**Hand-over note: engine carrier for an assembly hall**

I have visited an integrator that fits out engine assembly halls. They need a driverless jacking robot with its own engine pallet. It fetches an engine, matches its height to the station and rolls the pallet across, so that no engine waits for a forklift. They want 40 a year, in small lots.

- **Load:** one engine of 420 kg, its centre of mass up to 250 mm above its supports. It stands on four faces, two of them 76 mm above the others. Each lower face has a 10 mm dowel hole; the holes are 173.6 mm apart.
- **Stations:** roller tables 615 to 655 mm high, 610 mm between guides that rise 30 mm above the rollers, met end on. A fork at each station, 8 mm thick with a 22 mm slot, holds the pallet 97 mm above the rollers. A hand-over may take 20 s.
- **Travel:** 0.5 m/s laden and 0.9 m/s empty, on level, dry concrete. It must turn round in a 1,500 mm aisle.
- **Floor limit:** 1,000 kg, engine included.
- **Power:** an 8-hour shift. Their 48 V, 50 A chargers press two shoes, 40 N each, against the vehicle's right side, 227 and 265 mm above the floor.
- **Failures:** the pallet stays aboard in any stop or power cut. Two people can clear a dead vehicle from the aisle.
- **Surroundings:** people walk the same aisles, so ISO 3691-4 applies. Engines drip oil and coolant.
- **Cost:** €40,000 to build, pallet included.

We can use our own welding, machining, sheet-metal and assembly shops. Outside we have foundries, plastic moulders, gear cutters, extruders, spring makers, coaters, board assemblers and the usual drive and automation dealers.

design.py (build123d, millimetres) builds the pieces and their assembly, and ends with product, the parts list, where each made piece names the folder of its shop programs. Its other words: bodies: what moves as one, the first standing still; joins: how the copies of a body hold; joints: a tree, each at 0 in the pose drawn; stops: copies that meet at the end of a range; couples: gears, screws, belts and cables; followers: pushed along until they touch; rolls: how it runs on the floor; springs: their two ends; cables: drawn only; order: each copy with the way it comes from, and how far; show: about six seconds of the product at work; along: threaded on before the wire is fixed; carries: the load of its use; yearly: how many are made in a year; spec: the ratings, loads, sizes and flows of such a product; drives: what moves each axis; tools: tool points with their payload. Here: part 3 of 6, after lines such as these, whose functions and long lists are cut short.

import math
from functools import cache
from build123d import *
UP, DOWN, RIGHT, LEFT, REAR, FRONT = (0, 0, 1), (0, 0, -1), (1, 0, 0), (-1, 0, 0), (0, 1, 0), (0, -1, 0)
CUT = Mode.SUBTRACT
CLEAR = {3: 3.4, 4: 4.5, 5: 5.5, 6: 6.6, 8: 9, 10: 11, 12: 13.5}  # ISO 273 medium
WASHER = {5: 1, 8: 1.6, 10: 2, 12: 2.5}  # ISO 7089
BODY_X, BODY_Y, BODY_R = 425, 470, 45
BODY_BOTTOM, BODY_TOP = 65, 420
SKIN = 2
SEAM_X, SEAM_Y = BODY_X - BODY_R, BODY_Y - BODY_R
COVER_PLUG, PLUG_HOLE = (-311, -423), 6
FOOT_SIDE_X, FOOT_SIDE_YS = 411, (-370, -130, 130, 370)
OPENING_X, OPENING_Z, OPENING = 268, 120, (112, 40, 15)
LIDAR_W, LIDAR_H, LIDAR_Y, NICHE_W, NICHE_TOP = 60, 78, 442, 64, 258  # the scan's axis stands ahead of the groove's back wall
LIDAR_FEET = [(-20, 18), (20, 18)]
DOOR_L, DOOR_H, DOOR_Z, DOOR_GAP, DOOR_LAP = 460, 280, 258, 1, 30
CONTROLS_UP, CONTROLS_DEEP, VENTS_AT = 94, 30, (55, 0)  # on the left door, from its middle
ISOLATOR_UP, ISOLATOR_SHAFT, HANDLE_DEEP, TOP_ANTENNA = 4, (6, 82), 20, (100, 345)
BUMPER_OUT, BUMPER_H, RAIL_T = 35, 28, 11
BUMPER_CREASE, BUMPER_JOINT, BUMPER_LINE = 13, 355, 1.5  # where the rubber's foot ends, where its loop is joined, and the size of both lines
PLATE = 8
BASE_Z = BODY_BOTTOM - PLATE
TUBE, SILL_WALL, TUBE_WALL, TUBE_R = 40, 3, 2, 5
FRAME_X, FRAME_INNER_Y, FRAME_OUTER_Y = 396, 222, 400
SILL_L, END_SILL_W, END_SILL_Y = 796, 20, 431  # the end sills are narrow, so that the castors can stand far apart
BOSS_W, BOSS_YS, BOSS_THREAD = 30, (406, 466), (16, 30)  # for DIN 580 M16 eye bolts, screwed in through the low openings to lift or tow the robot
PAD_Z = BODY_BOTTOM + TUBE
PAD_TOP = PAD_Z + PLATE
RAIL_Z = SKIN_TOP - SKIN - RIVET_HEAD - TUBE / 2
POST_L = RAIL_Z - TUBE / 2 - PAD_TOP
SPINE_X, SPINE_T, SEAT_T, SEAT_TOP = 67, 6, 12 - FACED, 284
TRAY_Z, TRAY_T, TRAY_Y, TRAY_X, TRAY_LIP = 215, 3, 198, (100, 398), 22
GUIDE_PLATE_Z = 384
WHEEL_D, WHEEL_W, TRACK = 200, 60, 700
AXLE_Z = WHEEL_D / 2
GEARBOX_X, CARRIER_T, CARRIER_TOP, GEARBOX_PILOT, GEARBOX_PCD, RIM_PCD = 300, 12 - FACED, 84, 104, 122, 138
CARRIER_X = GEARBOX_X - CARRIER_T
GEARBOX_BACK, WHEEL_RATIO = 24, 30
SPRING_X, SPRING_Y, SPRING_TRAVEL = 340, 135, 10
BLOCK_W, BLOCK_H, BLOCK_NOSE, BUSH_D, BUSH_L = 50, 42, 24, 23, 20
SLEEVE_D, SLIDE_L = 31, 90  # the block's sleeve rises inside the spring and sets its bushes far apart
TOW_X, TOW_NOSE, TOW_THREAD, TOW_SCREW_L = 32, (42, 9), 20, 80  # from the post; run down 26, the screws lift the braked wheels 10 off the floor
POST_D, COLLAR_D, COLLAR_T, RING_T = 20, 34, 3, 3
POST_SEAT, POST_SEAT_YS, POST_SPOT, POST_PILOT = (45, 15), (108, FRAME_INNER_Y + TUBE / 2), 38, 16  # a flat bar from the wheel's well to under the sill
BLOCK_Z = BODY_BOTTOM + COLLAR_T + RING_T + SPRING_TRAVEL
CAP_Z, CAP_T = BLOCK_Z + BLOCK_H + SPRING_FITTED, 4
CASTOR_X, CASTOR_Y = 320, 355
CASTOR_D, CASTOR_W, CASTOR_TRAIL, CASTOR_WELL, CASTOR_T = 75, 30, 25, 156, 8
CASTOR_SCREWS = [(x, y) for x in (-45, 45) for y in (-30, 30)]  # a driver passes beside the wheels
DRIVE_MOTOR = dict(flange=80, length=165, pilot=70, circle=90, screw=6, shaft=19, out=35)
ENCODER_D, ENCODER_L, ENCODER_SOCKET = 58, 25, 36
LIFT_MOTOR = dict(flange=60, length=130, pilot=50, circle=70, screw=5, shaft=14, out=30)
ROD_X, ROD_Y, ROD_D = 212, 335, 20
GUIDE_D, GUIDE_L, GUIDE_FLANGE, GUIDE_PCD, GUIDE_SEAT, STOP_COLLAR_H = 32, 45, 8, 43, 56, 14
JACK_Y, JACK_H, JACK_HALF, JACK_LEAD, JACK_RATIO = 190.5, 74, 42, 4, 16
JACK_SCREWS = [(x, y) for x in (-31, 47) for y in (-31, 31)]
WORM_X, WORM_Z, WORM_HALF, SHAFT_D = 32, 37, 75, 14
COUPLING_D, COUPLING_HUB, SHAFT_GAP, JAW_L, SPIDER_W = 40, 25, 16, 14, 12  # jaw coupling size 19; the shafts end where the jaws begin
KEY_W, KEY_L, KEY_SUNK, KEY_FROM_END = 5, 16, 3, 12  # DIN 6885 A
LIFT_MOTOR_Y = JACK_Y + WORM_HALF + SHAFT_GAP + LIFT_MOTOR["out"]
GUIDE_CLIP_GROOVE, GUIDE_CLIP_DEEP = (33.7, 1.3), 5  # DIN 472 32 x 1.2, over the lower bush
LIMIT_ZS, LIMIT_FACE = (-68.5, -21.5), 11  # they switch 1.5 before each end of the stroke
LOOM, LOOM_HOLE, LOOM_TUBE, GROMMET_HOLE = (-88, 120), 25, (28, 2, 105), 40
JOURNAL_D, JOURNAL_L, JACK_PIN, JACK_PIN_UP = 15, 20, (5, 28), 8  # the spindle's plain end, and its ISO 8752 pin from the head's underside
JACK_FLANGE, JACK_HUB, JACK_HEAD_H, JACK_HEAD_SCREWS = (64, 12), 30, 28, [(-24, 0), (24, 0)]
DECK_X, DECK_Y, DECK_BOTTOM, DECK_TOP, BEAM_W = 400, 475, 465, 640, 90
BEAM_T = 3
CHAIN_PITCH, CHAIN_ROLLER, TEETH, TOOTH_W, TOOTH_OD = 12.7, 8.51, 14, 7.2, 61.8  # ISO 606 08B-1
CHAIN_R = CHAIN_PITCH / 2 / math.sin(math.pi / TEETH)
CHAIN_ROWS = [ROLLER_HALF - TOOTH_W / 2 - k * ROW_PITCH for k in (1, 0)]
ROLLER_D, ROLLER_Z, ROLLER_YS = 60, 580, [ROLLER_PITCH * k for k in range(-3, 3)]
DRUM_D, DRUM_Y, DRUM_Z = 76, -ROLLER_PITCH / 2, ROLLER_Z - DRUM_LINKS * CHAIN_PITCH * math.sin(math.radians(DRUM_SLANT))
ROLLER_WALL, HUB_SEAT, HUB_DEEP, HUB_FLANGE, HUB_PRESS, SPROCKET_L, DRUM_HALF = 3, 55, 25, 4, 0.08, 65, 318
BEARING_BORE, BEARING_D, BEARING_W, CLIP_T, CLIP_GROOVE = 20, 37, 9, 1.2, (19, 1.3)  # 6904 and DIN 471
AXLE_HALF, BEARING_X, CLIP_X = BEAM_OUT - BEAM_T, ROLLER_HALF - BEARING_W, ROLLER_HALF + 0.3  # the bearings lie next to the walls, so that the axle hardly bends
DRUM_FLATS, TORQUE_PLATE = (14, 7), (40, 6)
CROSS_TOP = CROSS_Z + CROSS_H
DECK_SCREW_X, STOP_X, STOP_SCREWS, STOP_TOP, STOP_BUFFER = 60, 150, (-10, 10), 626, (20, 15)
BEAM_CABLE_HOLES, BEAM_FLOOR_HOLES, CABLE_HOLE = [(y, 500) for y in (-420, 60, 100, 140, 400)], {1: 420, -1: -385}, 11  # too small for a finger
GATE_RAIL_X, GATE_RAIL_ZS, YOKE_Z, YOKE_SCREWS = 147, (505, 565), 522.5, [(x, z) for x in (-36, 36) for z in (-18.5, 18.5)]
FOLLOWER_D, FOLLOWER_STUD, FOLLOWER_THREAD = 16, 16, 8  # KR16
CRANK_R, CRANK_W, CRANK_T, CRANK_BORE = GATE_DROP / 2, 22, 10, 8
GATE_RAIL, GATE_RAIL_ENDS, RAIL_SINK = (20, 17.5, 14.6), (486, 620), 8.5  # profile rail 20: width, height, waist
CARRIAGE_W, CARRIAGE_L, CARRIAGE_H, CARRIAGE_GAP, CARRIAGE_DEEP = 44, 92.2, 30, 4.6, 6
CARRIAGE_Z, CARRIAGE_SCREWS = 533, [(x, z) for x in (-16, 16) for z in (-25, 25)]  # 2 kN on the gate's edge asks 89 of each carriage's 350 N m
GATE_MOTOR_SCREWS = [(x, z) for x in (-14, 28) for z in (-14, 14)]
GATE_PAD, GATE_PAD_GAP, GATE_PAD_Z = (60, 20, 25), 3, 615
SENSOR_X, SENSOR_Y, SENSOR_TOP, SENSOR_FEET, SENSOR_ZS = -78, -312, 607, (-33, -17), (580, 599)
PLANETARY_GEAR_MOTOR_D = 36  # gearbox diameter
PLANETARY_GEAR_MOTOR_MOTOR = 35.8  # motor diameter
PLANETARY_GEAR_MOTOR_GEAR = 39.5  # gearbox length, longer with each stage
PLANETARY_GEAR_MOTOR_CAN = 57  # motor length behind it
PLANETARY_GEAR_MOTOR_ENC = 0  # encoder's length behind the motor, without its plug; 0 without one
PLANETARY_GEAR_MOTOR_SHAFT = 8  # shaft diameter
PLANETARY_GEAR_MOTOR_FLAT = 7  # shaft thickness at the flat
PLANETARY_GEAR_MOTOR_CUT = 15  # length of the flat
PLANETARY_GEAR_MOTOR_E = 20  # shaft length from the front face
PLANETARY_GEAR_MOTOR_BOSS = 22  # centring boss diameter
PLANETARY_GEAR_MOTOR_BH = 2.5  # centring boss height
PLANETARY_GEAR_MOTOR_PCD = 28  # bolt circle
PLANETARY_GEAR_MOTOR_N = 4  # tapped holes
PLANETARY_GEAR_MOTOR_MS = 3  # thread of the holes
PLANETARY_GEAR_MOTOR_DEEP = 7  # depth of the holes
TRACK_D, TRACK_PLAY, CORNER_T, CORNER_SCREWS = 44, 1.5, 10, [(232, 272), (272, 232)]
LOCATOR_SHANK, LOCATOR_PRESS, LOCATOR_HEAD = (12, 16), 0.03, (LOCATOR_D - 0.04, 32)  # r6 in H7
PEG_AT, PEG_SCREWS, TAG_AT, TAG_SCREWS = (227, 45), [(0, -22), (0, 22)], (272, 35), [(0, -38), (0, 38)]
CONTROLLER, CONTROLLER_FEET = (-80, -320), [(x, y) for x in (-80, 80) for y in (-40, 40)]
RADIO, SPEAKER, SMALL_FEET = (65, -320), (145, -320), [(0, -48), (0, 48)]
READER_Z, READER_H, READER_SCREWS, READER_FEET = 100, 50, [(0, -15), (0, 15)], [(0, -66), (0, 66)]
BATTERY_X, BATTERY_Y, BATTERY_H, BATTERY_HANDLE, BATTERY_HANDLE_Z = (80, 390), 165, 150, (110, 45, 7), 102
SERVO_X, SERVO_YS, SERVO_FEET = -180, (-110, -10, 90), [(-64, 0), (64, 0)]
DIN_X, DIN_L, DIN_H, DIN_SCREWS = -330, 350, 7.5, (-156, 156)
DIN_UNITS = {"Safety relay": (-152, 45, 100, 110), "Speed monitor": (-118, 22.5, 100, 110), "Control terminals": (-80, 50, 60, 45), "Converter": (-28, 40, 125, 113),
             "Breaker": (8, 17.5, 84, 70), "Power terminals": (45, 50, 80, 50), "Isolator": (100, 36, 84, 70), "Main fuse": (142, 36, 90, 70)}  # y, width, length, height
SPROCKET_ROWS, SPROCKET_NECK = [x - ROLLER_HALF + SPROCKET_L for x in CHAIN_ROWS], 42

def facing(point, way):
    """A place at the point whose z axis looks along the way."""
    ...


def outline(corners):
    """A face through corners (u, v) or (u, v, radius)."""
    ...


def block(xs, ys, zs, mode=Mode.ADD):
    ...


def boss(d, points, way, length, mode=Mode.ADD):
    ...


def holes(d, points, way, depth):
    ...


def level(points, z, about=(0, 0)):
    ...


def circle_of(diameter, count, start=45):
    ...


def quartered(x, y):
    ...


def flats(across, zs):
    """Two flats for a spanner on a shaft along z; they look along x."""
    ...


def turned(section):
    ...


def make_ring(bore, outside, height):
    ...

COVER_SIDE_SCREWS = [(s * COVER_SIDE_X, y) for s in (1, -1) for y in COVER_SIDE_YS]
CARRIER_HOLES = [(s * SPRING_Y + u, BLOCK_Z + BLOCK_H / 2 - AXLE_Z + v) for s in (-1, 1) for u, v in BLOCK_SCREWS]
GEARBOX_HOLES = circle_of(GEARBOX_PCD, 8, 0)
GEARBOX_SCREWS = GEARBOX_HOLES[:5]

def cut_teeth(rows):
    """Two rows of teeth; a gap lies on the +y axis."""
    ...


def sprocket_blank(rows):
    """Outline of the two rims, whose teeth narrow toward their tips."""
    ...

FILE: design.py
def make_snap_bush():
    """Its head bears on z = 0; the barb snaps behind the wall."""
    r = CABLE_HOLE / 2
    with BuildPart() as bush:
        add(turned([(r - 1.2, -BEAM_T - 3), (r - 0.4, -BEAM_T - 3), (r + 0.4, -BEAM_T), (r, -BEAM_T), (r, 0), (r + 1.5, 0), (r + 1.5, 1.2), (r - 1.2, 1.2, 0.8)]))
        block((-1, 1), (0, 2 * r), (-2 * r, r), CUT)  # open at one side, so that it closes on its way in
    return bush.part


def make_cover_plug():
    """Its head bears on z = 0; four fingers snap behind the sheet."""
    r = PLUG_HOLE / 2
    with BuildPart() as plug:
        add(turned([(0, 0), (r - 1, 0), (r - 1, -7), (r - 0.5, -7), (r + 0.3, -SKIN), (r, -SKIN), (r, 0), (r + 1.25, 0), (r + 1.25, 1.6, 1.2), (0, 1.6)]))
        with Locations((0, 0, -4)), PolarLocations(0, 2, 0, 180):
            Box(2 * PLUG_HOLE, 1.2, 6.4, mode=CUT)
    return plug.part


def make_tube_bush():
    """Its rim bears on z = 0."""
    d, wall, _ = LOOM_TUBE
    return turned([(10, -3, 1.5), (d / 2, -3, 1), (d / 2, 0), (d / 2 - wall, 0), (d / 2 - wall, 9), (d / 2 - wall - 1, 10), (10, 10)])


def locating_pin(diamond):
    """Its head bears on z = 0; the diamond is relieved along y, toward the round pin."""
    (shank, deep), (head, high) = LOCATOR_SHANK, LOCATOR_HEAD
    with BuildPart() as pin:
        add(turned([(0, -deep), (shank / 2 - 0.5, -deep), ((shank + LOCATOR_PRESS) / 2, 1.5 - deep), ((shank + LOCATOR_PRESS) / 2, 0),
                    (head / 2, 0), (head / 2, high - 6), (head / 2 - 2, high), (0, high)]))
        if diamond:
            with BuildSketch(Plane.XY.offset(6)):
                Rectangle(2 * head, 2 * head)
                add(outline([(12, 0), (0, 6.5), (-12, 0), (0, -6.5)]), mode=CUT)
            extrude(amount=high, mode=CUT)
    return pin.part


def make_eye_bolt():
    with BuildPart() as bolt:  # DIN 580 M10
        add(turned([(0, -17), (4.1, -17), (5, -16.1), (5, 0), (12.5, 0), (12.5, 3.6), (3, 8), (0, 8)]))
        with Locations(Location((0, 0, 22.5), (90, 0, 0))):
            Torus(17.5, 5)
    return bolt.part


EXTERNAL_CIRCLIP_T = 1.2  # ring thickness
EXTERNAL_CIRCLIP_LUG = 4  # height of the lugs, across the ring
EXTERNAL_CIRCLIP_B = 2.6  # ring's width opposite the gap
EXTERNAL_CIRCLIP_HOLE = 2  # plier holes
EXTERNAL_CIRCLIP_WIDE = 4  # width of a lug, along the ring
EXTERNAL_CIRCLIP_GROOVE = 19  # groove diameter
EXTERNAL_CIRCLIP_GAP = 3.6  # gap between the lugs, fitted

def make_external_circlip_ring():
    inner = EXTERNAL_CIRCLIP_GROOVE / 2  # it sits on the groove's floor
    across = EXTERNAL_CIRCLIP_GAP / 2 + EXTERNAL_CIRCLIP_WIDE / 2  # from the middle to a plier hole
    with BuildPart() as ring:
        with BuildSketch() as flat:
            with Locations((0, 0.2 * EXTERNAL_CIRCLIP_B)):
                Circle(inner + 0.8 * EXTERNAL_CIRCLIP_B)  # off centre: the ring thins towards its lugs
            with Locations((-across, -0.6 * inner), (across, -0.6 * inner)):
                Rectangle(EXTERNAL_CIRCLIP_WIDE, inner + EXTERNAL_CIRCLIP_LUG, align=(Align.CENTER, Align.MAX))
            Circle(inner + EXTERNAL_CIRCLIP_LUG, mode=Mode.INTERSECT)
            Circle(inner, mode=Mode.SUBTRACT)
            Rectangle(EXTERNAL_CIRCLIP_GAP, inner + 2 * EXTERNAL_CIRCLIP_LUG, align=(Align.CENTER, Align.MAX), mode=Mode.SUBTRACT)
            fillet(flat.vertices(), 0.15 * EXTERNAL_CIRCLIP_B)
            down = math.sqrt((inner + EXTERNAL_CIRCLIP_LUG - EXTERNAL_CIRCLIP_HOLE) ** 2 - across**2)
            with Locations((-across, -down), (across, -down)):
                Circle(EXTERNAL_CIRCLIP_HOLE / 2, mode=Mode.SUBTRACT)  # for the pliers
        extrude(amount=EXTERNAL_CIRCLIP_T)
    return ring.part


INTERNAL_CIRCLIP_T = 1.2  # ring thickness
INTERNAL_CIRCLIP_LUG = 5.4  # height of the lugs, across the ring
INTERNAL_CIRCLIP_B = 3.2  # ring's width opposite the gap
INTERNAL_CIRCLIP_HOLE = 2.5  # plier holes
INTERNAL_CIRCLIP_GAP = 6.6  # gap between the lugs, fitted


def make_internal_circlip_ring():
    outer = GUIDE_CLIP_GROOVE[0] / 2  # it presses on the groove's floor
    reach, across = outer - INTERNAL_CIRCLIP_LUG + INTERNAL_CIRCLIP_HOLE, INTERNAL_CIRCLIP_GAP / 2 + INTERNAL_CIRCLIP_HOLE  # a plier hole from the middle of the ring, and of the gap
    turn = math.asin(across / reach)
    with BuildPart() as ring:
        with BuildSketch() as flat:
            Circle(outer + INTERNAL_CIRCLIP_B)
            with Locations((0, -0.2 * INTERNAL_CIRCLIP_B)):
                Circle(outer - 0.8 * INTERNAL_CIRCLIP_B, mode=Mode.SUBTRACT)  # off centre: the ring thins towards its lugs
            with Locations(Location((0, 0, 0), (0, 0, math.degrees(turn)))):
                with Locations((-INTERNAL_CIRCLIP_GAP / 4, -outer)):
                    Rectangle(2 * INTERNAL_CIRCLIP_HOLE + INTERNAL_CIRCLIP_GAP / 2, 2 * INTERNAL_CIRCLIP_LUG)
            mirror(about=Plane.YZ)
            Circle(outer, mode=Mode.INTERSECT)
            Rectangle(INTERNAL_CIRCLIP_GAP, 2 * outer, align=(Align.CENTER, Align.MAX), mode=Mode.SUBTRACT)
            fillet(flat.vertices(), 0.2 * INTERNAL_CIRCLIP_B)
            with Locations(*[(side * across, -reach * math.cos(turn)) for side in (-1, 1)]):
                Circle(INTERNAL_CIRCLIP_HOLE / 2, mode=Mode.SUBTRACT)  # for the pliers
        extrude(amount=INTERNAL_CIRCLIP_T)
    return ring.part


def make_jack_pin():
    d, long = JACK_PIN
    with BuildPart() as pin:  # ISO 8752, heavy duty
        add(turned([(d / 2 - 1, -long), (d / 2 - 0.5, -long), (d / 2, 1 - long), (d / 2, -1), (d / 2 - 0.5, 0), (d / 2 - 1, 0)]))
        block((0, d), (-0.3, 0.3), (-long, 0), CUT)
    return pin.part


PARALLEL_KEY_B = 5  # width
PARALLEL_KEY_H = 5  # height
PARALLEL_KEY_L = 16  # length over the round ends
PARALLEL_KEY_CHAMFER = 0.3  # chamfer of the long edges


def make_parallel_key_key():
    with BuildPart() as key:
        with BuildSketch():
            SlotOverall(PARALLEL_KEY_L, PARALLEL_KEY_B)
        extrude(amount=PARALLEL_KEY_H)
        chamfer(key.faces().sort_by(Axis.Z)[0].edges() + key.faces().sort_by(Axis.Z)[-1].edges(), PARALLEL_KEY_CHAMFER)
    return key.part


HEXAGON_STANDOFF_MALE_M = 3  # both threads, major diameter
HEXAGON_STANDOFF_MALE_PITCH = 0.5  # thread pitch
HEXAGON_STANDOFF_MALE_L = 8  # length of the hexagon, the height that it gives
HEXAGON_STANDOFF_MALE_STUD = 6  # stud length
HEXAGON_STANDOFF_MALE_AF = 5.5  # width across flats
HEXAGON_STANDOFF_MALE_DEPTH = 6  # female thread depth


def make_hexagon_standoff_male_standoff():
    up, down = (Align.CENTER, Align.CENTER, Align.MIN), (Align.CENTER, Align.CENTER, Align.MAX)
    with BuildPart() as standoff:
        Cylinder(0.59 * HEXAGON_STANDOFF_MALE_AF, HEXAGON_STANDOFF_MALE_L, align=up)
        chamfer(standoff.edges().filter_by(GeomType.CIRCLE), 0.08 * HEXAGON_STANDOFF_MALE_AF)  # turned ends, which cut the hexagon's corners
        with BuildSketch():
            RegularPolygon(HEXAGON_STANDOFF_MALE_AF / 2, 6, major_radius=False, rotation=30)
        extrude(amount=HEXAGON_STANDOFF_MALE_L, mode=Mode.INTERSECT)
        with Locations((0, 0, HEXAGON_STANDOFF_MALE_L)):
            Cylinder(HEXAGON_STANDOFF_MALE_M / 2, HEXAGON_STANDOFF_MALE_DEPTH, align=down, mode=Mode.SUBTRACT)  # female thread, at its major diameter
        Cylinder(HEXAGON_STANDOFF_MALE_M / 2 - 0.65 * HEXAGON_STANDOFF_MALE_PITCH, 1.5 * HEXAGON_STANDOFF_MALE_PITCH, align=down)  # undercut
        with Locations((0, 0, -1.5 * HEXAGON_STANDOFF_MALE_PITCH)):
            Cylinder(HEXAGON_STANDOFF_MALE_M / 2, HEXAGON_STANDOFF_MALE_STUD - 1.5 * HEXAGON_STANDOFF_MALE_PITCH, align=down)  # stud
        chamfer(standoff.edges().group_by(Axis.Z)[0], 0.6 * HEXAGON_STANDOFF_MALE_PITCH)
    return standoff.part


HEXAGON_STANDOFF_M = 4  # thread, major diameter
HEXAGON_STANDOFF_L = 20  # length
HEXAGON_STANDOFF_AF = 7  # width across flats


def make_hexagon_standoff_standoff():
    up = (Align.CENTER, Align.CENTER, Align.MIN)
    with BuildPart() as standoff:
        Cylinder(0.59 * HEXAGON_STANDOFF_AF, HEXAGON_STANDOFF_L, align=up)
        chamfer(standoff.edges().filter_by(GeomType.CIRCLE), 0.08 * HEXAGON_STANDOFF_AF)  # turned ends, which cut the hexagon's corners
        with BuildSketch():
            RegularPolygon(HEXAGON_STANDOFF_AF / 2, 6, major_radius=False, rotation=30)
        extrude(amount=HEXAGON_STANDOFF_L, mode=Mode.INTERSECT)
        Cylinder(HEXAGON_STANDOFF_M / 2, HEXAGON_STANDOFF_L, align=up, mode=Mode.SUBTRACT)  # thread, at its major diameter
    return standoff.part


RUBBER_GROMMET_HOLE = GROMMET_HOLE  # hole in the panel
RUBBER_GROMMET_T = 2  # panel thickness
RUBBER_GROMMET_BORE = 32  # bore, for the cable
RUBBER_GROMMET_OD = 48  # flange diameter
RUBBER_GROMMET_F = 2.2  # flange thickness, each side
RUBBER_GROMMET_H = 6.4  # height over all
RUBBER_GROMMET_SKIN = 0  # skin that closes the bore at the outer face, 0 if open


def make_rubber_grommet_grommet():
    with BuildPart() as grommet:
        with Locations((0, 0, RUBBER_GROMMET_F / 2), (0, 0, -RUBBER_GROMMET_T - RUBBER_GROMMET_F / 2)):
            Cylinder(RUBBER_GROMMET_OD / 2, RUBBER_GROMMET_F)
        fillet(grommet.edges(), 0.4 * RUBBER_GROMMET_F)
        with Locations((0, 0, -RUBBER_GROMMET_T / 2)):
            Cylinder(RUBBER_GROMMET_HOLE / 2, RUBBER_GROMMET_T)  # the groove that the panel sits in
        with Locations((0, 0, RUBBER_GROMMET_F - RUBBER_GROMMET_SKIN)):
            Cylinder(RUBBER_GROMMET_BORE / 2, RUBBER_GROMMET_H - RUBBER_GROMMET_SKIN, align=(Align.CENTER, Align.CENTER, Align.MAX), mode=Mode.SUBTRACT)
        rims = grommet.edges().filter_by(GeomType.CIRCLE).filter_by(lambda e: abs(e.radius - RUBBER_GROMMET_BORE / 2) < 0.01).sort_by(Axis.Z)
        fillet(rims[:1] if RUBBER_GROMMET_SKIN else rims, 0.2 * RUBBER_GROMMET_F)
    return grommet.part


RING_TERMINAL_BARE_HOLE = 6.4  # hole in the palm
RING_TERMINAL_BARE_B = 12  # palm width
RING_TERMINAL_BARE_T = 2.0  # palm thickness
RING_TERMINAL_BARE_L = 30  # length overall
RING_TERMINAL_BARE_TUBE = 7.5  # tube diameter
RING_TERMINAL_BARE_INNER = 5.5  # tube bore
RING_TERMINAL_BARE_BARREL = 11  # tube length for the crimp


def make_ring_terminal_bare_lug():
    end = RING_TERMINAL_BARE_L - RING_TERMINAL_BARE_B / 2
    with BuildPart() as lug:
        with BuildSketch():
            Circle(RING_TERMINAL_BARE_B / 2)
            with Locations((RING_TERMINAL_BARE_B / 4, 0)):
                Rectangle(RING_TERMINAL_BARE_B / 2 + 0.2, RING_TERMINAL_BARE_B)
            Circle(RING_TERMINAL_BARE_HOLE / 2, mode=Mode.SUBTRACT)
        extrude(amount=RING_TERMINAL_BARE_T)
        with BuildSketch(Plane.YZ.offset(RING_TERMINAL_BARE_B / 2)):  # the flat palm opens into the tube
            with Locations((0, RING_TERMINAL_BARE_T / 2)):
                RectangleRounded(RING_TERMINAL_BARE_B, RING_TERMINAL_BARE_T, 0.2 * RING_TERMINAL_BARE_T)
        with BuildSketch(Plane.YZ.offset(end - RING_TERMINAL_BARE_BARREL)):
            with Locations((0, RING_TERMINAL_BARE_TUBE / 2)):
                RectangleRounded(RING_TERMINAL_BARE_TUBE, RING_TERMINAL_BARE_TUBE, RING_TERMINAL_BARE_TUBE / 2 - 0.02)  # as good as round
        loft()
        with BuildSketch(Plane.YZ.offset(end - RING_TERMINAL_BARE_BARREL)):
            with Locations((0, RING_TERMINAL_BARE_TUBE / 2)):
                Circle(RING_TERMINAL_BARE_TUBE / 2)
        extrude(amount=RING_TERMINAL_BARE_BARREL)
        with BuildSketch(Plane.YZ.offset(end)):
            with Locations((0, RING_TERMINAL_BARE_TUBE / 2)):
                Circle(RING_TERMINAL_BARE_INNER / 2)
        extrude(amount=-RING_TERMINAL_BARE_BARREL, mode=Mode.SUBTRACT)
        with Locations((end - RING_TERMINAL_BARE_BARREL + 1.3, 0, RING_TERMINAL_BARE_TUBE)):
            Cylinder(0.8, RING_TERMINAL_BARE_TUBE, mode=Mode.SUBTRACT)  # to see that the wire is home
    return lug.part


RIVET_NUT_D = 5  # thread
RIVET_NUT_BODY = 6.9  # body diameter
RIVET_NUT_HEAD = 7.9  # head diameter
RIVET_NUT_HT = 0.6  # head thickness
RIVET_NUT_L = 12.5  # whole length before setting
RIVET_NUT_TL = 5.5  # threaded length, at the far end
RIVET_NUT_NECK = 5.6  # bore of the thin-walled neck


def make_rivet_nut_nut():
    with BuildPart() as nut:
        Cylinder(RIVET_NUT_HEAD / 2, RIVET_NUT_HT, align=(Align.CENTER, Align.CENTER, Align.MIN))
        Cylinder(RIVET_NUT_BODY / 2, RIVET_NUT_L - RIVET_NUT_HT, align=(Align.CENTER, Align.CENTER, Align.MAX))
        chamfer(nut.faces().sort_by(Axis.Z)[0].edges(), 0.4)
        with Locations((0, 0, (RIVET_NUT_HT - RIVET_NUT_L) / 2 - 0.3)):
            with PolarLocations(RIVET_NUT_BODY / 2, 24):  # straight knurl
                Box(0.3, 0.06 * RIVET_NUT_BODY, RIVET_NUT_L - RIVET_NUT_HT - 0.6, mode=Mode.SUBTRACT)
        Cylinder(RIVET_NUT_D / 2, 3 * RIVET_NUT_L, mode=Mode.SUBTRACT)
        with Locations((0, 0, RIVET_NUT_HT - RIVET_NUT_L + RIVET_NUT_TL)):  # the neck that folds
            Cylinder(RIVET_NUT_NECK / 2, RIVET_NUT_L, align=(Align.CENTER, Align.CENTER, Align.MIN), mode=Mode.SUBTRACT)
    return nut.part


def make_chain(links, slant):
    """A closed loop round two sprockets at the origin and `links` pitches away at the slant; a roller lies at the top of each."""
    step, run = 360 / TEETH, links * CHAIN_PITCH
    start = (slant / step) % 1

    def pin(s):
        lap, s = divmod(s, links + TEETH / 2)
        p = Vector(s * CHAIN_PITCH - run / 2, CHAIN_R) if s < links else Vector(run / 2, 0) + Vector(0, CHAIN_R).rotate(Axis.Z, (links - s) * step)
        return (p.rotate(Axis.Z, 180 * lap) + Vector(run / 2, 0)).rotate(Axis.Z, slant)

    pins = [pin(start + k) for k in range(2 * links + TEETH)]
    middles = [Location((p + q) / 2, math.degrees(math.atan2(q.Y - p.Y, q.X - p.X))) for p, q in zip(pins, pins[1:] + pins[:1])]
    with BuildPart() as chain:
        for every_other, inside, outside, high in ((middles[::2], 3.9, 5.65, 11.8), (middles[1::2], 5.65, 7.25, 10.9)):
            for z in (inside, -outside):
                with BuildSketch(Plane.XY.offset(z)):
                    with Locations(*every_other):
                        SlotCenterToCenter(CHAIN_PITCH, high)
                extrude(amount=outside - inside)
        boss(CHAIN_ROLLER, [(p.X, p.Y, -3.9) for p in pins], UP, 7.8)
    return chain.part


def servo_case(flange, length, pilot, circle, screw, shaft, out):
    """Flange face on z = 0; behind it the stator, the brake and the encoder, with one socket block on top."""
    half = flange / 2
    with BuildPart() as case:
        for z0, z1, corner in ((0, -10, 6), (-10, -0.6 * length, 0.38 * flange), (-0.6 * length, -0.85 * length, 0.4 * flange), (-0.85 * length, -length, 0.48 * flange)):
            with BuildSketch(Plane.XY.offset(z0)) as section:
                Rectangle(flange, flange)
                chamfer(section.vertices(), min(corner, 0.45 * flange))
            extrude(amount=z1 - z0)
        boss(pilot, [(0, 0, 0)], UP, 3)
        block((-2 - half / 2, half / 2 + 2), (0, half + 16), (24 - length, 54 - length))
        holes(CLEAR[screw], level(circle_of(circle, 4), 0), DOWN, 10)
        holes(shaft + 0.1, [(0, 0, 3)], DOWN, length - 12)
        holes(0.5 * flange + 1, [(0, 0, -18)], DOWN, 0.5 * length - 16)
    return case.part


def servo_rotor(flange, length, pilot, circle, screw, shaft, out):
    """Shaft with its magnet rotor and key."""
    with BuildPart() as rotor:
        boss(shaft, [(0, 0, out)], DOWN, out + length - 16)
        boss(0.5 * flange, [(0, 0, -18.1)], DOWN, 0.5 * length - 16.2)
        block((-KEY_W / 2, KEY_W / 2), (0, shaft / 2 + 2), (out - KEY_FROM_END - KEY_L / 2, out - KEY_FROM_END + KEY_L / 2))
    return rotor.part


def make_safety_encoder():
    """On the back of a wheel's motor, in that motor's coordinates; its socket looks up."""
    back = -DRIVE_MOTOR["length"]
    with BuildPart() as encoder:
        boss(ENCODER_D, [(0, 0, back)], DOWN, ENCODER_L)
        chamfer(encoder.edges().sort_by(Axis.Z)[0], 2)
        boss(14, [(0, 0, back - ENCODER_L / 2)], REAR, ENCODER_SOCKET)
    return encoder.part


def make_gearbox_housing():
    """z = 0 bears on the carrier; the spindle holds the ring gear and the wheel's bearings."""
    with BuildPart() as housing:
        add(turned([(17.05, 12.1), (17.05, -21), (35, -21), (35, -GEARBOX_BACK), (GEARBOX_PILOT / 2 - 0.52, -GEARBOX_BACK), (GEARBOX_PILOT / 2 - 0.02, 0.5 - GEARBOX_BACK),
                    (GEARBOX_PILOT / 2 - 0.02, 0), (69, 0), (69, 12), (45, 12), (45, 28), (48, 28), (48, 54), (45, 54), (45, 62), (7.05, 62), (7.05, 12.1)]))
        holes(6, level(GEARBOX_HOLES, 0), UP, 12)
        holes(6, level(circle_of(DRIVE_MOTOR["circle"], 4), -GEARBOX_BACK), UP, 14)
    return housing.part


def make_gearbox_input():
    with BuildPart() as sun:
        add(turned([(0, 68), (7, 68), (7, 12), (17, 12), (17, -18), (9.5, -18), (9.5, 11.5), (0, 11.5)]))
        block((-KEY_W / 2, KEY_W / 2), (0, 11.8), (-18, 8), CUT)
    return sun.part


def make_gearbox_output():
    with BuildPart() as hub:
        add(turned([(0, 77), (56.5, 77), (57.5, 76), (57.5, 25), (78, 25), (78, 15), (45.05, 15), (45.05, 27.9), (48.05, 27.9), (48.05, 54.1), (45.05, 54.1),
                    (45.05, 62.5), (7.05, 62.5), (7.05, 68.1), (0, 68.1)]))
        holes(6, level(circle_of(RIM_PCD, 8), 15), UP, 10)
    return hub.part


TREAD_IN = TRACK / 2 - WHEEL_W / 2 - GEARBOX_X
RIM_SEAT = 66


def make_wheel_rim():
    with BuildPart() as rim:
        add(turned([(57.55, 25), (78.5, 25), (78.5, TREAD_IN), (83, TREAD_IN), (83, TREAD_IN + WHEEL_W), (57.55, TREAD_IN + WHEEL_W)]))
        holes(CLEAR[6], level(circle_of(RIM_PCD, 8), 25), UP, WHEEL_W)
        holes(11, level(circle_of(RIM_PCD, 8), RIM_SEAT), UP, WHEEL_W)
    return rim.part


def make_wheel_tread():
    return turned([(83, TREAD_IN), (WHEEL_D / 2, TREAD_IN, 6), (WHEEL_D / 2, TREAD_IN + WHEEL_W, 6), (83, TREAD_IN + WHEEL_W)])


CASTOR_AXLE = (0, CASTOR_TRAIL, CASTOR_D / 2 - PAD_Z)


def make_castor_plate():
    with BuildPart() as plate:
        with BuildSketch():
            RectangleRounded(114, 84, 10)
        extrude(amount=-CASTOR_T)
        add(turned([(0, -CASTOR_T), (33, -CASTOR_T), (33, -16), (8, -16), (8, -26.1), (12, -26.1), (12, -28), (0, -28)]))  # upper race and king pin
        holes(CLEAR[8], level(CASTOR_SCREWS, 0), DOWN, CASTOR_T)
    return plate.part


def make_castor_fork():
    with BuildPart() as fork:
        add(turned([(8.05, -16), (34, -16), (34, -26), (8.05, -26)]))
        with BuildSketch(Plane.YZ):
            add(outline([(14, -26), (33, -26), (CASTOR_TRAIL + 14, CASTOR_AXLE[2] - 14, 10), (CASTOR_TRAIL - 14, CASTOR_AXLE[2] - 14, 10), (-5, -34), (14, -30)]))
        extrude(amount=6, both=True)
        holes(15.1, [(-6, *CASTOR_AXLE[1:])], RIGHT, 12)
    return fork.part


def make_castor_wheels():
    half = [(7.5, 6.1), (14, 6.1), (14, 7.5), (CASTOR_D / 2, 7.5, 3), (CASTOR_D / 2, 7.5 + CASTOR_W, 3), (0, 7.5 + CASTOR_W)]
    return turned(half + [(c[0], -c[1], *c[2:]) for c in half[::-1]])


def make_jack_housing():
    with BuildPart() as housing:
        with BuildSketch():
            with Locations((8, 0)):
                RectangleRounded(100, 2 * JACK_HALF, 6)
        extrude(amount=JACK_H)
        boss(39, [(0, 0, JACK_H)], UP, 12)
        boss(32, [(0, 0, 0)], DOWN, 80)  # tail tube
        holes(20.1, [(0, 0, -77)], UP, 170)
        holes(41.2, [(0, 0, WORM_Z - 15)], UP, 30.1)
        holes(SHAFT_D + 0.1, [(WORM_X, -JACK_HALF, WORM_Z)], REAR, 2 * JACK_HALF)
        holes(22.4, [(WORM_X, -20.1, WORM_Z)], REAR, 40.2)
        holes(CLEAR[8], level(JACK_SCREWS, 0), UP, JACK_H)
        holes(8, [(0, 0, z) for z in LIMIT_ZS], FRONT, 16)
    return housing.part


def make_jack_worm():
    with BuildPart() as worm:
        boss(SHAFT_D, [(0, -WORM_HALF, 0)], REAR, 2 * WORM_HALF)
        boss(22, [(0, -20, 0)], REAR, 40)
        for y in (KEY_FROM_END - WORM_HALF, WORM_HALF - KEY_FROM_END):
            block((-KEY_W / 2, KEY_W / 2), (y - KEY_L / 2, y + KEY_L / 2), (0, SHAFT_D / 2 + 2))
    return worm.part


def make_jack_screw():
    head = DECK_BOTTOM - JACK_HEAD_H - SEAT_TOP
    r, end = JOURNAL_D / 2 - 0.01, head + JOURNAL_L
    with BuildPart() as screw:
        add(turned([(0, -70), (10, -70), (10, head - 1), (r, head - 1), (r, end - 0.5), (r - 0.5, end), (0, end)]))
        holes(JACK_PIN[0], [(0, -JOURNAL_D, head + JACK_PIN_UP)], REAR, 2 * JOURNAL_D)
    return screw.part


LANTERN_L = LIFT_MOTOR_Y - JACK_Y - JACK_HALF


def make_jack_lantern():
    """The motor's flange bears on z = 0."""
    with BuildPart() as lantern:
        with BuildSketch():
            RectangleRounded(LIFT_MOTOR["flange"], LIFT_MOTOR["flange"], 4)
            Circle(LIFT_MOTOR["pilot"] / 2, mode=CUT)
        extrude(amount=LANTERN_L)
        block((-40, 40), (-12, 12), (12, LANTERN_L - 12), CUT)
        holes(5, level(circle_of(LIFT_MOTOR["circle"], 4), 0), UP, 13)
    return lantern.part


COUPLING_SCREW_Y, JAW_BORE = -(SHAFT_GAP + COUPLING_HUB) / 2, 20


def sectors(count, start):
    """Faces of a coupling's jaws or its spider's legs, 30 degrees each."""
    with BuildSketch() as ring:
        with PolarLocations(0, count, start):
            add(outline([(0, 0), *circle_of(2 * COUPLING_D, 12, -15)[:2]]))
        Circle(JAW_BORE / 2, mode=CUT)
        Circle(COUPLING_D / 2, mode=Mode.INTERSECT)
    return ring.sketch


def make_coupling():
    """One of its two hubs, along y from the coupling's middle; the keyway is on top."""
    face, end = -SHAFT_GAP / 2, -SHAFT_GAP / 2 - COUPLING_HUB
    jaws = sectors(3, 0)
    with BuildPart() as hub:
        boss(COUPLING_D, [(0, end, 0)], REAR, COUPLING_HUB)
        with BuildSketch(Plane.XZ.offset(-face)):
            add(jaws)
        extrude(amount=-JAW_L)
        holes(SHAFT_D, [(0, end, 0)], REAR, COUPLING_HUB)
        block((-KEY_W / 2, KEY_W / 2), (end, face), (0, SHAFT_D / 2 + 2.3), CUT)
        holes(5, [(0, COUPLING_SCREW_Y, 0)], RIGHT, COUPLING_D / 2)
    return hub.part


def make_coupling_spider():
    legs = sectors(6, 30)
    with BuildPart() as spider:
        with BuildSketch(Plane.XZ):
            add(legs)
            Circle(JAW_BORE / 2)
            Circle(JAW_BORE / 4, mode=CUT)
        extrude(amount=SPIDER_W / 2, both=True)
    return spider.part


def make_guide_bush():
    with BuildPart() as bush:
        add(turned([(ROD_D / 2, GUIDE_FLANGE), (27, GUIDE_FLANGE), (27, 0), (GUIDE_D / 2, 0), (GUIDE_D / 2, GUIDE_FLANGE - GUIDE_L), (ROD_D / 2, GUIDE_FLANGE - GUIDE_L)]))
        holes(CLEAR[5], level(circle_of(GUIDE_PCD, 4), 0), UP, GUIDE_FLANGE)
        holes(9, level(circle_of(GUIDE_PCD, 4), 3), UP, GUIDE_FLANGE)
    return bush.part


def make_stop_collar():
    with BuildPart() as collar:  # DIN 705 A; at 32 h13 it passes the guide plate's bore
        add(make_ring(ROD_D, GUIDE_D - 0.2, STOP_COLLAR_H))
        holes(6, [(0, 0, STOP_COLLAR_H / 2)], RIGHT, GUIDE_D / 2)
    return collar.part


def make_proximity_switch():
    """Its face is on z = 0."""
    return turned([(0, 0), (4, 0), (4, 30), (3, 30), (3, 34), (0, 34)])


def make_drum_axle():
    with BuildPart() as axle:
        boss(BEARING_BORE, [(0, 0, -AXLE_HALF)], UP, 2 * AXLE_HALF)
        boss(66, [(0, 0, -279.9)], UP, 260)  # stator, brake and planetary gear
        for s in (-1, 1):
            flats(DRUM_FLATS[0], (s * AXLE_HALF, s * (AXLE_HALF - DRUM_FLATS[1])))
            holes(10, [(0, 0, s * AXLE_HALF)], (0, 0, -s), 24)
    return axle.part


def make_drum_shell():
    bore, end = BEARING_BORE / 2 + 0.05, CHAIN_ROWS[1] + TOOTH_W / 2
    with BuildPart() as shell:
        half = [(DRUM_D / 2, 300), (ROLLER_D / 2, 300), (ROLLER_D / 2, DRUM_HALF)]  # the end caps close the holes in the beams
        add(turned([(bore, -DRUM_HALF), *[(r, -z) for r, z in half[::-1]], *half, (SPROCKET_NECK / 2, DRUM_HALF), *sprocket_blank(CHAIN_ROWS)[:-1], (bore, end),
                    (bore, 280), (35, 280), (35, -280), (bore, -280)]))
        cut_teeth(CHAIN_ROWS)
    return shell.part


def make_gate_motor():
    """Its face is on z = 0."""
    with BuildPart() as motor:
        block((-20, 38), (-20, 20), (-35, 0))
        boss(31, [(38, 0, -18)], RIGHT, 57)
        holes(CRANK_BORE + 0.1, [(0, 0, 0)], DOWN, 30)
        holes(30.2, [(0, 0, -9.9)], DOWN, 12.2)
        holes(4, level(GATE_MOTOR_SCREWS, 0), DOWN, 8)
    return motor.part


SHAFT_FLAT = 3.5


def make_gate_motor_shaft():
    with BuildPart() as shaft:
        boss(CRANK_BORE, [(0, 0, 24)], DOWN, 53)
        boss(30, [(0, 0, -10)], DOWN, 12)  # worm wheel
        block((SHAFT_FLAT, 5), (-5, 5), (11, 24), CUT)
    return shaft.part


def make_cam_follower():
    return turned([(0, -FOLLOWER_STUD), (3, -FOLLOWER_STUD), (3, 0), (5.5, 0), (5.5, 0.6), (FOLLOWER_D / 2, 0.6), (FOLLOWER_D / 2, 11), (0, 11)])


RAIL_SEAT, RAIL_WAIST_ZS = GATE_RAIL[1] - RAIL_SINK, (7, 12)


def make_gate_rail():
    """Its foot lies on z = 0, y is the height above the floor."""
    wide, high, waist = GATE_RAIL
    with BuildPart() as rail:
        block((-wide / 2, wide / 2), GATE_RAIL_ENDS, (0, high))
        for s in (-1, 1):
            block((s * waist / 2, s * wide), GATE_RAIL_ENDS, RAIL_WAIST_ZS, CUT)
        holes(6, [(0, z, 0) for z in GATE_RAIL_ZS], UP, high)
        holes(9.5, [(0, z, RAIL_SEAT) for z in GATE_RAIL_ZS], UP, high)
    return rail.part


def make_gate_carriage():
    play = 0.05
    side, top, waist, low, high = GATE_RAIL[0] / 2 + play, GATE_RAIL[1] + 2 * play, GATE_RAIL[2] / 2 + play, RAIL_WAIST_ZS[0] + play, RAIL_WAIST_ZS[1] - play
    half = [(CARRIAGE_W / 2, CARRIAGE_H), (CARRIAGE_W / 2, CARRIAGE_GAP), (side, CARRIAGE_GAP), (side, low), (waist, low), (waist, high), (side, high), (side, top)]
    with BuildPart() as carriage:
        with BuildSketch(Plane.XZ):
            add(outline(half + [(-x, z) for x, z in half[::-1]]))
        extrude(amount=CARRIAGE_L / 2, both=True)
        holes(5, level(CARRIAGE_SCREWS, CARRIAGE_H), DOWN, CARRIAGE_DEEP)
    return carriage.part


def make_gate_pad():
    with BuildPart() as pad:
        with BuildSketch():
            RectangleRounded(*GATE_PAD[:2], 3)
        extrude(amount=GATE_PAD[2])
    return pad.part


LOCK_MOTOR_SCREWS = circle_of(PLANETARY_GEAR_MOTOR_PCD, 4)


def make_planetary_gear_motor_gearbox():
    with BuildPart() as box:
        with Locations((0, 0, -PLANETARY_GEAR_MOTOR_GEAR / 2)):
            Cylinder(PLANETARY_GEAR_MOTOR_D / 2, PLANETARY_GEAR_MOTOR_GEAR)
        chamfer(box.edges(), 0.4)
        with BuildSketch(Plane.XY.offset(-PLANETARY_GEAR_MOTOR_DEEP - 1), Plane.XY.offset(2 - PLANETARY_GEAR_MOTOR_GEAR)):
            Circle(PLANETARY_GEAR_MOTOR_D / 2)
            Circle(PLANETARY_GEAR_MOTOR_D / 2 - 0.4, mode=Mode.SUBTRACT)
        extrude(amount=0.5, mode=Mode.SUBTRACT)  # joints of front cover, ring gear and motor flange
        with Locations((0, 0, PLANETARY_GEAR_MOTOR_BH / 2)):
            Cylinder(PLANETARY_GEAR_MOTOR_BOSS / 2, PLANETARY_GEAR_MOTOR_BH)
        with PolarLocations(PLANETARY_GEAR_MOTOR_PCD / 2, PLANETARY_GEAR_MOTOR_N, 45):
            Cylinder(PLANETARY_GEAR_MOTOR_MS / 2, 2 * PLANETARY_GEAR_MOTOR_DEEP, mode=Mode.SUBTRACT)
        Cylinder(PLANETARY_GEAR_MOTOR_SHAFT / 2 + 0.1, 2 * PLANETARY_GEAR_MOTOR_DEEP, mode=Mode.SUBTRACT)
    return box.part


def make_planetary_gear_motor_motor():
    end = -PLANETARY_GEAR_MOTOR_GEAR - PLANETARY_GEAR_MOTOR_CAN
    with BuildPart() as motor:
        with Locations((0, 0, end + PLANETARY_GEAR_MOTOR_CAN / 2)):
            Cylinder(PLANETARY_GEAR_MOTOR_MOTOR / 2, PLANETARY_GEAR_MOTOR_CAN)
        fillet(motor.edges().group_by(Axis.Z)[0], PLANETARY_GEAR_MOTOR_MOTOR * 0.03)
        with Locations((0, 0, end + PLANETARY_GEAR_MOTOR_CAN * 0.45)):
            Cylinder(PLANETARY_GEAR_MOTOR_MOTOR / 2 + 0.08, PLANETARY_GEAR_MOTOR_CAN * 0.6)  # flux ring rolled round the can
        if PLANETARY_GEAR_MOTOR_ENC:
            with Locations((0, 0, end - PLANETARY_GEAR_MOTOR_ENC / 2)):
                Cylinder(PLANETARY_GEAR_MOTOR_MOTOR * 0.45, PLANETARY_GEAR_MOTOR_ENC)  # encoder under its cap
            with Locations((0, -PLANETARY_GEAR_MOTOR_MOTOR * 0.2, end - PLANETARY_GEAR_MOTOR_ENC - 2)):
                Box(15, 5, 5)  # six-way plug
            with Locations((0, -PLANETARY_GEAR_MOTOR_MOTOR * 0.2, end - PLANETARY_GEAR_MOTOR_ENC - 3)):
                Box(13, 3.6, 4, mode=Mode.SUBTRACT)
        else:
            with Locations((0, 0, end - 1)):
                Cylinder(PLANETARY_GEAR_MOTOR_MOTOR * 0.16, 2)  # rear bearing
            with Locations((PLANETARY_GEAR_MOTOR_MOTOR * 0.33, 0, end - 2.5), (-PLANETARY_GEAR_MOTOR_MOTOR * 0.33, 0, end - 2.5)):
                Box(0.5, PLANETARY_GEAR_MOTOR_MOTOR * 0.09, 7)  # terminals
    return motor.part


def make_planetary_gear_motor_shaft():
    with BuildPart() as shaft:
        with Locations((0, 0, (PLANETARY_GEAR_MOTOR_E - PLANETARY_GEAR_MOTOR_DEEP) / 2)):
            Cylinder(PLANETARY_GEAR_MOTOR_SHAFT / 2, PLANETARY_GEAR_MOTOR_E + PLANETARY_GEAR_MOTOR_DEEP)
        chamfer(shaft.edges().group_by(Axis.Z)[-1], 0.4)
        with Locations((PLANETARY_GEAR_MOTOR_FLAT, 0, PLANETARY_GEAR_MOTOR_E - PLANETARY_GEAR_MOTOR_CUT / 2)):
            Box(PLANETARY_GEAR_MOTOR_SHAFT, PLANETARY_GEAR_MOTOR_SHAFT, PLANETARY_GEAR_MOTOR_CUT, mode=Mode.SUBTRACT)  # the flat
    return shaft.part


def make_stop_buffer():
    d, high = STOP_BUFFER
    return turned([(0, -15), (3, -15), (3, 0), (d / 2, 0), (d / 2, high, 2), (0, high)])


def make_track_stud():
    """z = 0 bears under the corner plate."""
    return turned([(0, -18), (13, -18), (13, -17.05), (10, -17.05), (10, -2.95), (13, -2.95), (13, 0), (5, 0), (5, 25), (4, 26), (0, 26)])


def make_track_ring():
    return turned([(10.03, -17), (TRACK_D / 2, -17, 1), (TRACK_D / 2, -3, 1), (10.03, -3)])


def make_lidar_base():
    with BuildPart() as base:
        with BuildSketch():
            RectangleRounded(LIDAR_W, LIDAR_W, 6)
        extrude(amount=35)
        holes(4, level(LIDAR_FEET, 0), UP, 8)
    return base.part


def make_lidar_hood():
    with BuildPart() as hood:
        with BuildSketch(Plane.XY.offset(35)):
            RectangleRounded(LIDAR_W, LIDAR_W, 6)
        extrude(amount=4)
        add(turned([(0, 39), (24, 39), (19, LIDAR_H, 3), (0, LIDAR_H)]))
    return hood.part


BUMPER_RAILS = {"side": SEAM_Y - 12, "end": SEAM_X - 20}


def bumper_rail(kind, holes_at):
    """Aluminium carrier along x; the base plate's lower edge lies on the x axis and the plate toward +y."""
    with BuildPart() as rail:
        with BuildSketch(Plane.YZ):
            add(outline([(26, 0), (0, 0), (0, PLATE), (-RAIL_T, PLATE), (-RAIL_T, PLATE + 3 - BUMPER_H), (0, PLATE + 3 - BUMPER_H), (0, -3), (26, -3)]))
        extrude(amount=BUMPER_RAILS[kind], both=True)
        holes(CLEAR[5], [(x, BODY_X - FOOT_SIDE_X, 0) for x in holes_at], DOWN, 3)
    return rail.part

def make_bumper_edge():
    """The sensing rubber, made up as one loop; its top lies on z = 0."""
    with BuildPart() as edge:
        with BuildSketch():
            RectangleRounded(2 * (BODY_X + BUMPER_OUT), 2 * (BODY_Y + BUMPER_OUT), BODY_R + BUMPER_OUT)
        extrude(amount=-BUMPER_H)
        fillet(edge.edges().filter_by(Axis.Z, reverse=True), 12)
        with BuildSketch():
            RectangleRounded(2 * BODY_X, 2 * BODY_Y, BODY_R)
            Rectangle(2 * (BODY_X + RAIL_T), 2 * BUMPER_RAILS["side"])
            Rectangle(2 * BUMPER_RAILS["end"], 2 * (BODY_Y + RAIL_T))
        extrude(amount=-BUMPER_H, mode=CUT)
        with BuildSketch():
            for out, mode in ((BUMPER_CREASE + BUMPER_LINE, Mode.ADD), (BUMPER_CREASE, CUT)):
                RectangleRounded(2 * (BODY_X + out), 2 * (BODY_Y + out), BODY_R + out, mode=mode)
        extrude(amount=-BUMPER_LINE, mode=CUT)
        with BuildSketch(Plane.XZ.offset(-BUMPER_JOINT)):
            with Locations((BODY_X, -BUMPER_H / 2)):
                Rectangle(3 * BUMPER_OUT, 2 * BUMPER_H)
                RectangleRounded(2 * (BUMPER_OUT - BUMPER_LINE), BUMPER_H - 2 * BUMPER_LINE, 12 - BUMPER_LINE, mode=CUT)
        extrude(amount=BUMPER_LINE, mode=CUT)
    return edge.part


def panel_unit(collar, deep):
    """Collar on the panel, M22 barrel and contact block behind it."""
    return turned([(0, -deep), (9.5, -deep), (9.5, -14), (11, -14), (11, 0), *collar])


STOP_BUTTON_DEEP = 24  # a short body, as a roller passes under the front one


def make_stop_button_body():
    return panel_unit([(30, 0), (30, 1.5), (17, 1.5), (17, 12), (0, 12)], STOP_BUTTON_DEEP)


def make_stop_button_head():
    return turned([(0, 12), (12, 12), (12, 17), (20, 17), (20, 32, 4), (0, 33)])


def make_dome_base():
    return panel_unit([(27, 0), (27, 11), (0, 11)], 26)


def make_dome_lens():
    with BuildPart() as lens:
        with Locations((0, 0, 11)):
            Sphere(27.5, arc_size1=0, align=None)
    return lens.part


def make_start_button_body():
    return panel_unit([(15, 0), (15, 15), (0, 15)], 40)


def make_start_button_cap():
    return turned([(0, 15), (12.5, 15), (12.5, 27, 6), (0, 28)])


def make_antenna():
    return panel_unit([(24, 0), (24, 15, 8), (0, 15)], CONTROLS_DEEP)


def make_panel_socket():
    return panel_unit([(15, 0), (15, 3), (13, 3), (13, 14, 3), (0, 14)], CONTROLS_DEEP)  # under its screw cap


def make_key_switch_body():
    return panel_unit([(15, 0), (15, 10, 2), (0, 10)], CONTROLS_DEEP)


def make_key_switch_barrel():
    with BuildPart() as barrel:
        boss(18, [(0, 0, 10)], UP, 6)
        block((-1, 1), (-4, 4), (11, 16), CUT)
    return barrel.part


def make_isolator_handle_base():
    with BuildPart() as base:
        add(panel_unit([(30, 0), (30, 6, 2), (0, 6)], HANDLE_DEEP))
        holes(ISOLATOR_SHAFT[0] + 0.4, [(0, 0, -HANDLE_DEEP)], UP, 12)
    return base.part


def make_isolator_handle():
    with BuildPart() as handle:
        boss(40, [(0, 0, 6)], UP, 6)
        with BuildSketch(Plane.XY.offset(12)):
            SlotOverall(48, 12, rotation=90)
        extrude(amount=16)
    return handle.part


def housed(size, feet, foot=3, flange=None):
    """A unit in a box that stands on a flange with M5 clearance holes."""
    with BuildPart() as unit:
        with BuildSketch():
            RectangleRounded(size[0], size[1], 3)
        extrude(amount=size[2])
        with BuildSketch():
            RectangleRounded(*(flange or (max(size[0], 2 * max(x for x, _ in feet) + 12), max(size[1], 2 * max(y for _, y in feet) + 12))), 3)
        extrude(amount=foot)
        holes(CLEAR[5], level(feet, 0), UP, foot)
    return unit.part


def with_sockets(body, top, sockets, size=(12, 16), high=6):
    with BuildPart() as unit:
        add(body)
        with BuildSketch(Plane.XY.offset(top)):
            with Locations(*sockets):
                Rectangle(*size)
        extrude(amount=high)
    return unit.part


CONTROLLER_PORTS = [(x, y) for y in (-40, 0, 40) for x in (-55, -27, 0, 27, 55)]
SERVO_PORTS = [(-40, 0), (-15, -20), (-15, 20), (35, -20), (35, 20), (10, 0)]  # supply, CAN in and out, encoder, motor and brake, safe torque off and brake supply


def make_controller():
    return with_sockets(housed((146, 118, 38), CONTROLLER_FEET), 38, CONTROLLER_PORTS)


def make_servo_drive():
    return with_sockets(housed((114, 80, 35), SERVO_FEET), 35, SERVO_PORTS)


def make_module(width, height, sockets):
    return with_sockets(housed((width, 80, height), SMALL_FEET), height, sockets, (10, 10))


def make_contactor():
    with BuildPart() as contactor:
        add(housed((40, 40, 10), SMALL_FEET))
        boss(54, [(0, 0, 0)], UP, 58)
        boss(10, [(-13, 0, 58), (13, 0, 58)], UP, 12)
    return contactor.part


def make_battery():
    with BuildPart() as battery:
        block(BATTERY_X, (-BATTERY_Y, BATTERY_Y), (0, BATTERY_H))
        fillet(battery.edges(), 4)
        boss(22, [(BATTERY_X[1], BATTERY_PORT_Y, z) for z in BATTERY_PORTS], RIGHT, 22)
        wide, high, thick = BATTERY_HANDLE
        with BuildSketch(Plane.YZ.offset(BATTERY_X[0] - thick), Plane.YZ.offset(BATTERY_X[1])):  # a handle at each end, folded flat
            with Locations((0, BATTERY_HANDLE_Z)):
                RectangleRounded(wide, high, 12)
                RectangleRounded(wide - 2 * thick, high - 2 * thick, 12 - thick, mode=CUT)
        extrude(amount=thick)
    return battery.part


BATTERY_PORT_Y, BATTERY_PORTS = 120, (120, 90, 60, 30)  # keyed angle plugs behind the door: plus, minus, CAN, on and off


def make_code_reader():
    with BuildPart() as reader:
        block((-25, 25), (-25, 25), (8, READER_H))
        boss(36, [(0, 0, 0)], UP, 8)
        holes(4, level(READER_SCREWS, READER_H), DOWN, 8)
    return reader.part


def make_din_rail():
    half = [(13.5, 0), (13.5, DIN_H - 1), (17.5, DIN_H - 1), (17.5, DIN_H), (12.5, DIN_H), (12.5, 1)]  # EN 60715 TH 35-7.5
    with BuildPart() as rail:
        with BuildSketch(Plane.XZ):
            add(outline(half + [(-x, z) for x, z in half[::-1]]))
        extrude(amount=DIN_L / 2, both=True)
        holes(CLEAR[5], [(0, y, 0) for y in DIN_SCREWS], UP, 1)
    return rail.part


def make_din_unit(name):
    _, width, length, height = DIN_UNITS[name]
    half = [(16, DIN_H - 1), (16, DIN_H - 4), (length / 2, DIN_H - 4), (length / 2, DIN_H + height), (0, DIN_H + height)]
    half = [(17.5, DIN_H), (17.5, DIN_H - 1)] + half[:-1]
    with BuildPart() as unit:
        with BuildSketch(Plane.XZ):
            add(outline(half + [(-x, z) for x, z in half[::-1]]))
        extrude(amount=width / 2, both=True)
        if name == "Isolator":
            boss(ISOLATOR_SHAFT[0], [(0, 0, DOOR_Z + ISOLATOR_UP - TRAY_Z - TRAY_T)], LEFT, ISOLATOR_SHAFT[1])  # shaft to the handle on the door
    return unit.part


def make_pallet_sensor():
    """Its side lies on y = 0; it looks up at the pallet's underside."""
    with BuildPart() as sensor:
        block((-22, 10), (0, 11), (SENSOR_ZS[0] - 6 - CROSS_TOP, SENSOR_TOP - CROSS_TOP))
        holes(3, [(0, 0, z - CROSS_TOP) for z in SENSOR_ZS], REAR, 9)
    return sensor.part


def make_data_tag():
    with BuildPart() as tag:
        with BuildSketch():
            RectangleRounded(25, 100, 4)
        extrude(amount=12)
        holes(CLEAR[5], level(TAG_SCREWS, 0), UP, 12)
        holes(9.5, level(TAG_SCREWS, 6), UP, 6)
    return tag.part


# ---------------------------------------------------------------- where every copy stands
def across(x, y, z):
    """Upright, its z axis toward the right."""
    return Location(Plane((x, y, z), x_dir=REAR, z_dir=RIGHT))


def fronting(x, y, z):
    return Location(Plane((x, y, z), x_dir=RIGHT, z_dir=FRONT))


def backing(x, y, z):
    return Location(Plane((x, y, z), x_dir=LEFT, z_dir=REAR))


def both(*places):
    """These places, then the same half a turn about the vehicle's middle."""
    return [turn * at for turn in (Location(), Rot(0, 0, 180)) for at in places]


def corners(x, y, z):
    """A flat plate at the four corners, turned over for the other hand."""
    return [Pos(*p, z) * Rot(*r) for p, r in zip(quartered(x, y), ((0, 0, 0), (0, 0, 180), (0, 180, 0), (180, 0, 0)))]


def on(places, points, z, way=UP):
    """Fasteners at the points of each place, their heads looking along the way."""
    return [at * facing((p[0], p[1], z), way) for at in places for p in points]


HERE = [Location()]
AT = {}

AT["Base plate"] = [Pos(0, 0, BASE_Z)]
AT["Sill"], AT["End sill"] = (both(Pos(0, y, BODY_BOTTOM + TUBE / 2)) for y in (FRAME_INNER_Y, END_SILL_Y))
AT["Post seat"] = both(Pos(SPRING_X, -SPRING_Y, BODY_BOTTOM) * Rot(0, 0, 180), Pos(SPRING_X, SPRING_Y, BODY_BOTTOM))
AT["Castor pad"] = corners(CASTOR_X, CASTOR_Y, PAD_Z + PLATE / 2)
AT["Lifting boss"] = [facing((x, y, PAD_Z + BOSS_W / 2), (0, y, 0)) for x, y in quartered(OPENING_X, BOSS_YS[1])]
AT["Rod guard"] = [Pos(x, y, PAD_TOP) for x, y in quartered(ROD_X, ROD_Y)]
AT["Frame post"] = both(*[Pos(FRAME_X, s * y, PAD_TOP + POST_L / 2) * Rot(0, -90, 0) for s in (1, -1) for y in (FRAME_INNER_Y, FRAME_OUTER_Y)])
AT["Top rail"] = both(Pos(FRAME_X, 0, RAIL_Z) * Rot(0, 0, 90))
AT["Rivet nut"] = on(HERE, COVER_SIDE_SCREWS, RAIL_Z + TUBE / 2)
AT["Cross tube"] = both(Pos(0, FRAME_OUTER_Y, RAIL_Z) * Rot(180, 0, 0))
AT["Guide plate"], AT["Mirrored guide plate"] = (both(Pos(x, ROD_Y, GUIDE_PLATE_Z)) for x in (ROD_X, -ROD_X))
AT["Spine web"] = both(across(SPINE_X, 0, BODY_BOTTOM))
AT["Jack seat"] = JACKS = [Pos(0, y, SEAT_TOP) for y in (-JACK_Y, JACK_Y)]
AT["Tray angle right"] = both(Pos(SPINE_X + SPINE_T / 2, FRAME_INNER_Y - TUBE / 2, TRAY_Z) * Rot(180, 0, 0))
AT["Tray angle left"] = both(Pos(SPINE_X + SPINE_T / 2, TUBE / 2 - FRAME_INNER_Y, TRAY_Z) * Rot(-90, 0, 0))

AT["Castor plate"] = AT["Castor fork"] = CASTORS = [Pos(x, y, PAD_Z) for x, y in quartered(CASTOR_X, CASTOR_Y)]
AT["Castor wheels"] = [at * across(*CASTOR_AXLE) for at in CASTORS]
AT["Castor screw"] = on(CASTORS, CASTOR_SCREWS, -CASTOR_T, DOWN)

AT["Wheel carrier"] = both(across(CARRIER_X, 0, AXLE_Z))
AT["Gearbox housing"] = AT["Gearbox input"] = AT["Gearbox output"] = AT["Wheel rim"] = AT["Wheel tread"] = HUBS = both(across(GEARBOX_X, 0, AXLE_Z))
AT["Drive motor"] = AT["Drive motor rotor"] = AT["Safety encoder"] = both(across(GEARBOX_X - GEARBOX_BACK, 0, AXLE_Z))
AT["Gearbox screw"] = on(AT["Wheel carrier"], GEARBOX_SCREWS, 0, DOWN)
AT["Drive motor screw"] = on(AT["Drive motor"], circle_of(DRIVE_MOTOR["circle"], 4), -10, DOWN)
AT["Rim screw"] = on(HUBS, circle_of(RIM_PCD, 8), RIM_SEAT)
AT["Block screw"] = on(AT["Wheel carrier"], CARRIER_HOLES, 0, DOWN)
SPRUNG = lambda z: both(Pos(SPRING_X, -SPRING_Y, z), Pos(SPRING_X, SPRING_Y, z))
AT["Slide block"] = SPRUNG(BLOCK_Z)
AT["Lower slide bush"], AT["Upper slide bush"] = SPRUNG(BLOCK_Z + 0.5), SPRUNG(BLOCK_Z + SLIDE_L - BUSH_L - 0.5)
AT["Spring post"], AT["Stop ring"] = SPRUNG(BODY_BOTTOM), SPRUNG(BODY_BOTTOM + COLLAR_T)
AT["Suspension spring"], AT["Spring cap"], AT["Preload nut"] = SPRUNG(BLOCK_Z + BLOCK_H), SPRUNG(CAP_Z), SPRUNG(CAP_Z + CAP_T)
AT["Post washer"], AT["Post nut"] = (on(AT["Post seat"], [(0, 0)], -POST_SEAT[1] - t, DOWN) for t in (0, WASHER[12]))
AT["Towing nut"], AT["Towing screw"] = (on(AT["Slide block"], [(TOW_X, 0)], z) for z in (BLOCK_H, TOW_SCREW_L))

WORM_AXIS = (WORM_X, 0, SEAT_TOP + WORM_Z)
AT["Jack housing"] = AT["Jack screw"] = JACKS
AT["Jack wheel"] = [at * Pos(0, 0, WORM_Z - 15) for at in JACKS]
AT["Jack worm"] = [at * Pos(WORM_X, 0, WORM_Z) for at in JACKS]
AT["Jack washer"], AT["Jack bolt"] = on(JACKS, JACK_SCREWS, JACK_H), on(JACKS, JACK_SCREWS, JACK_H + WASHER[8])
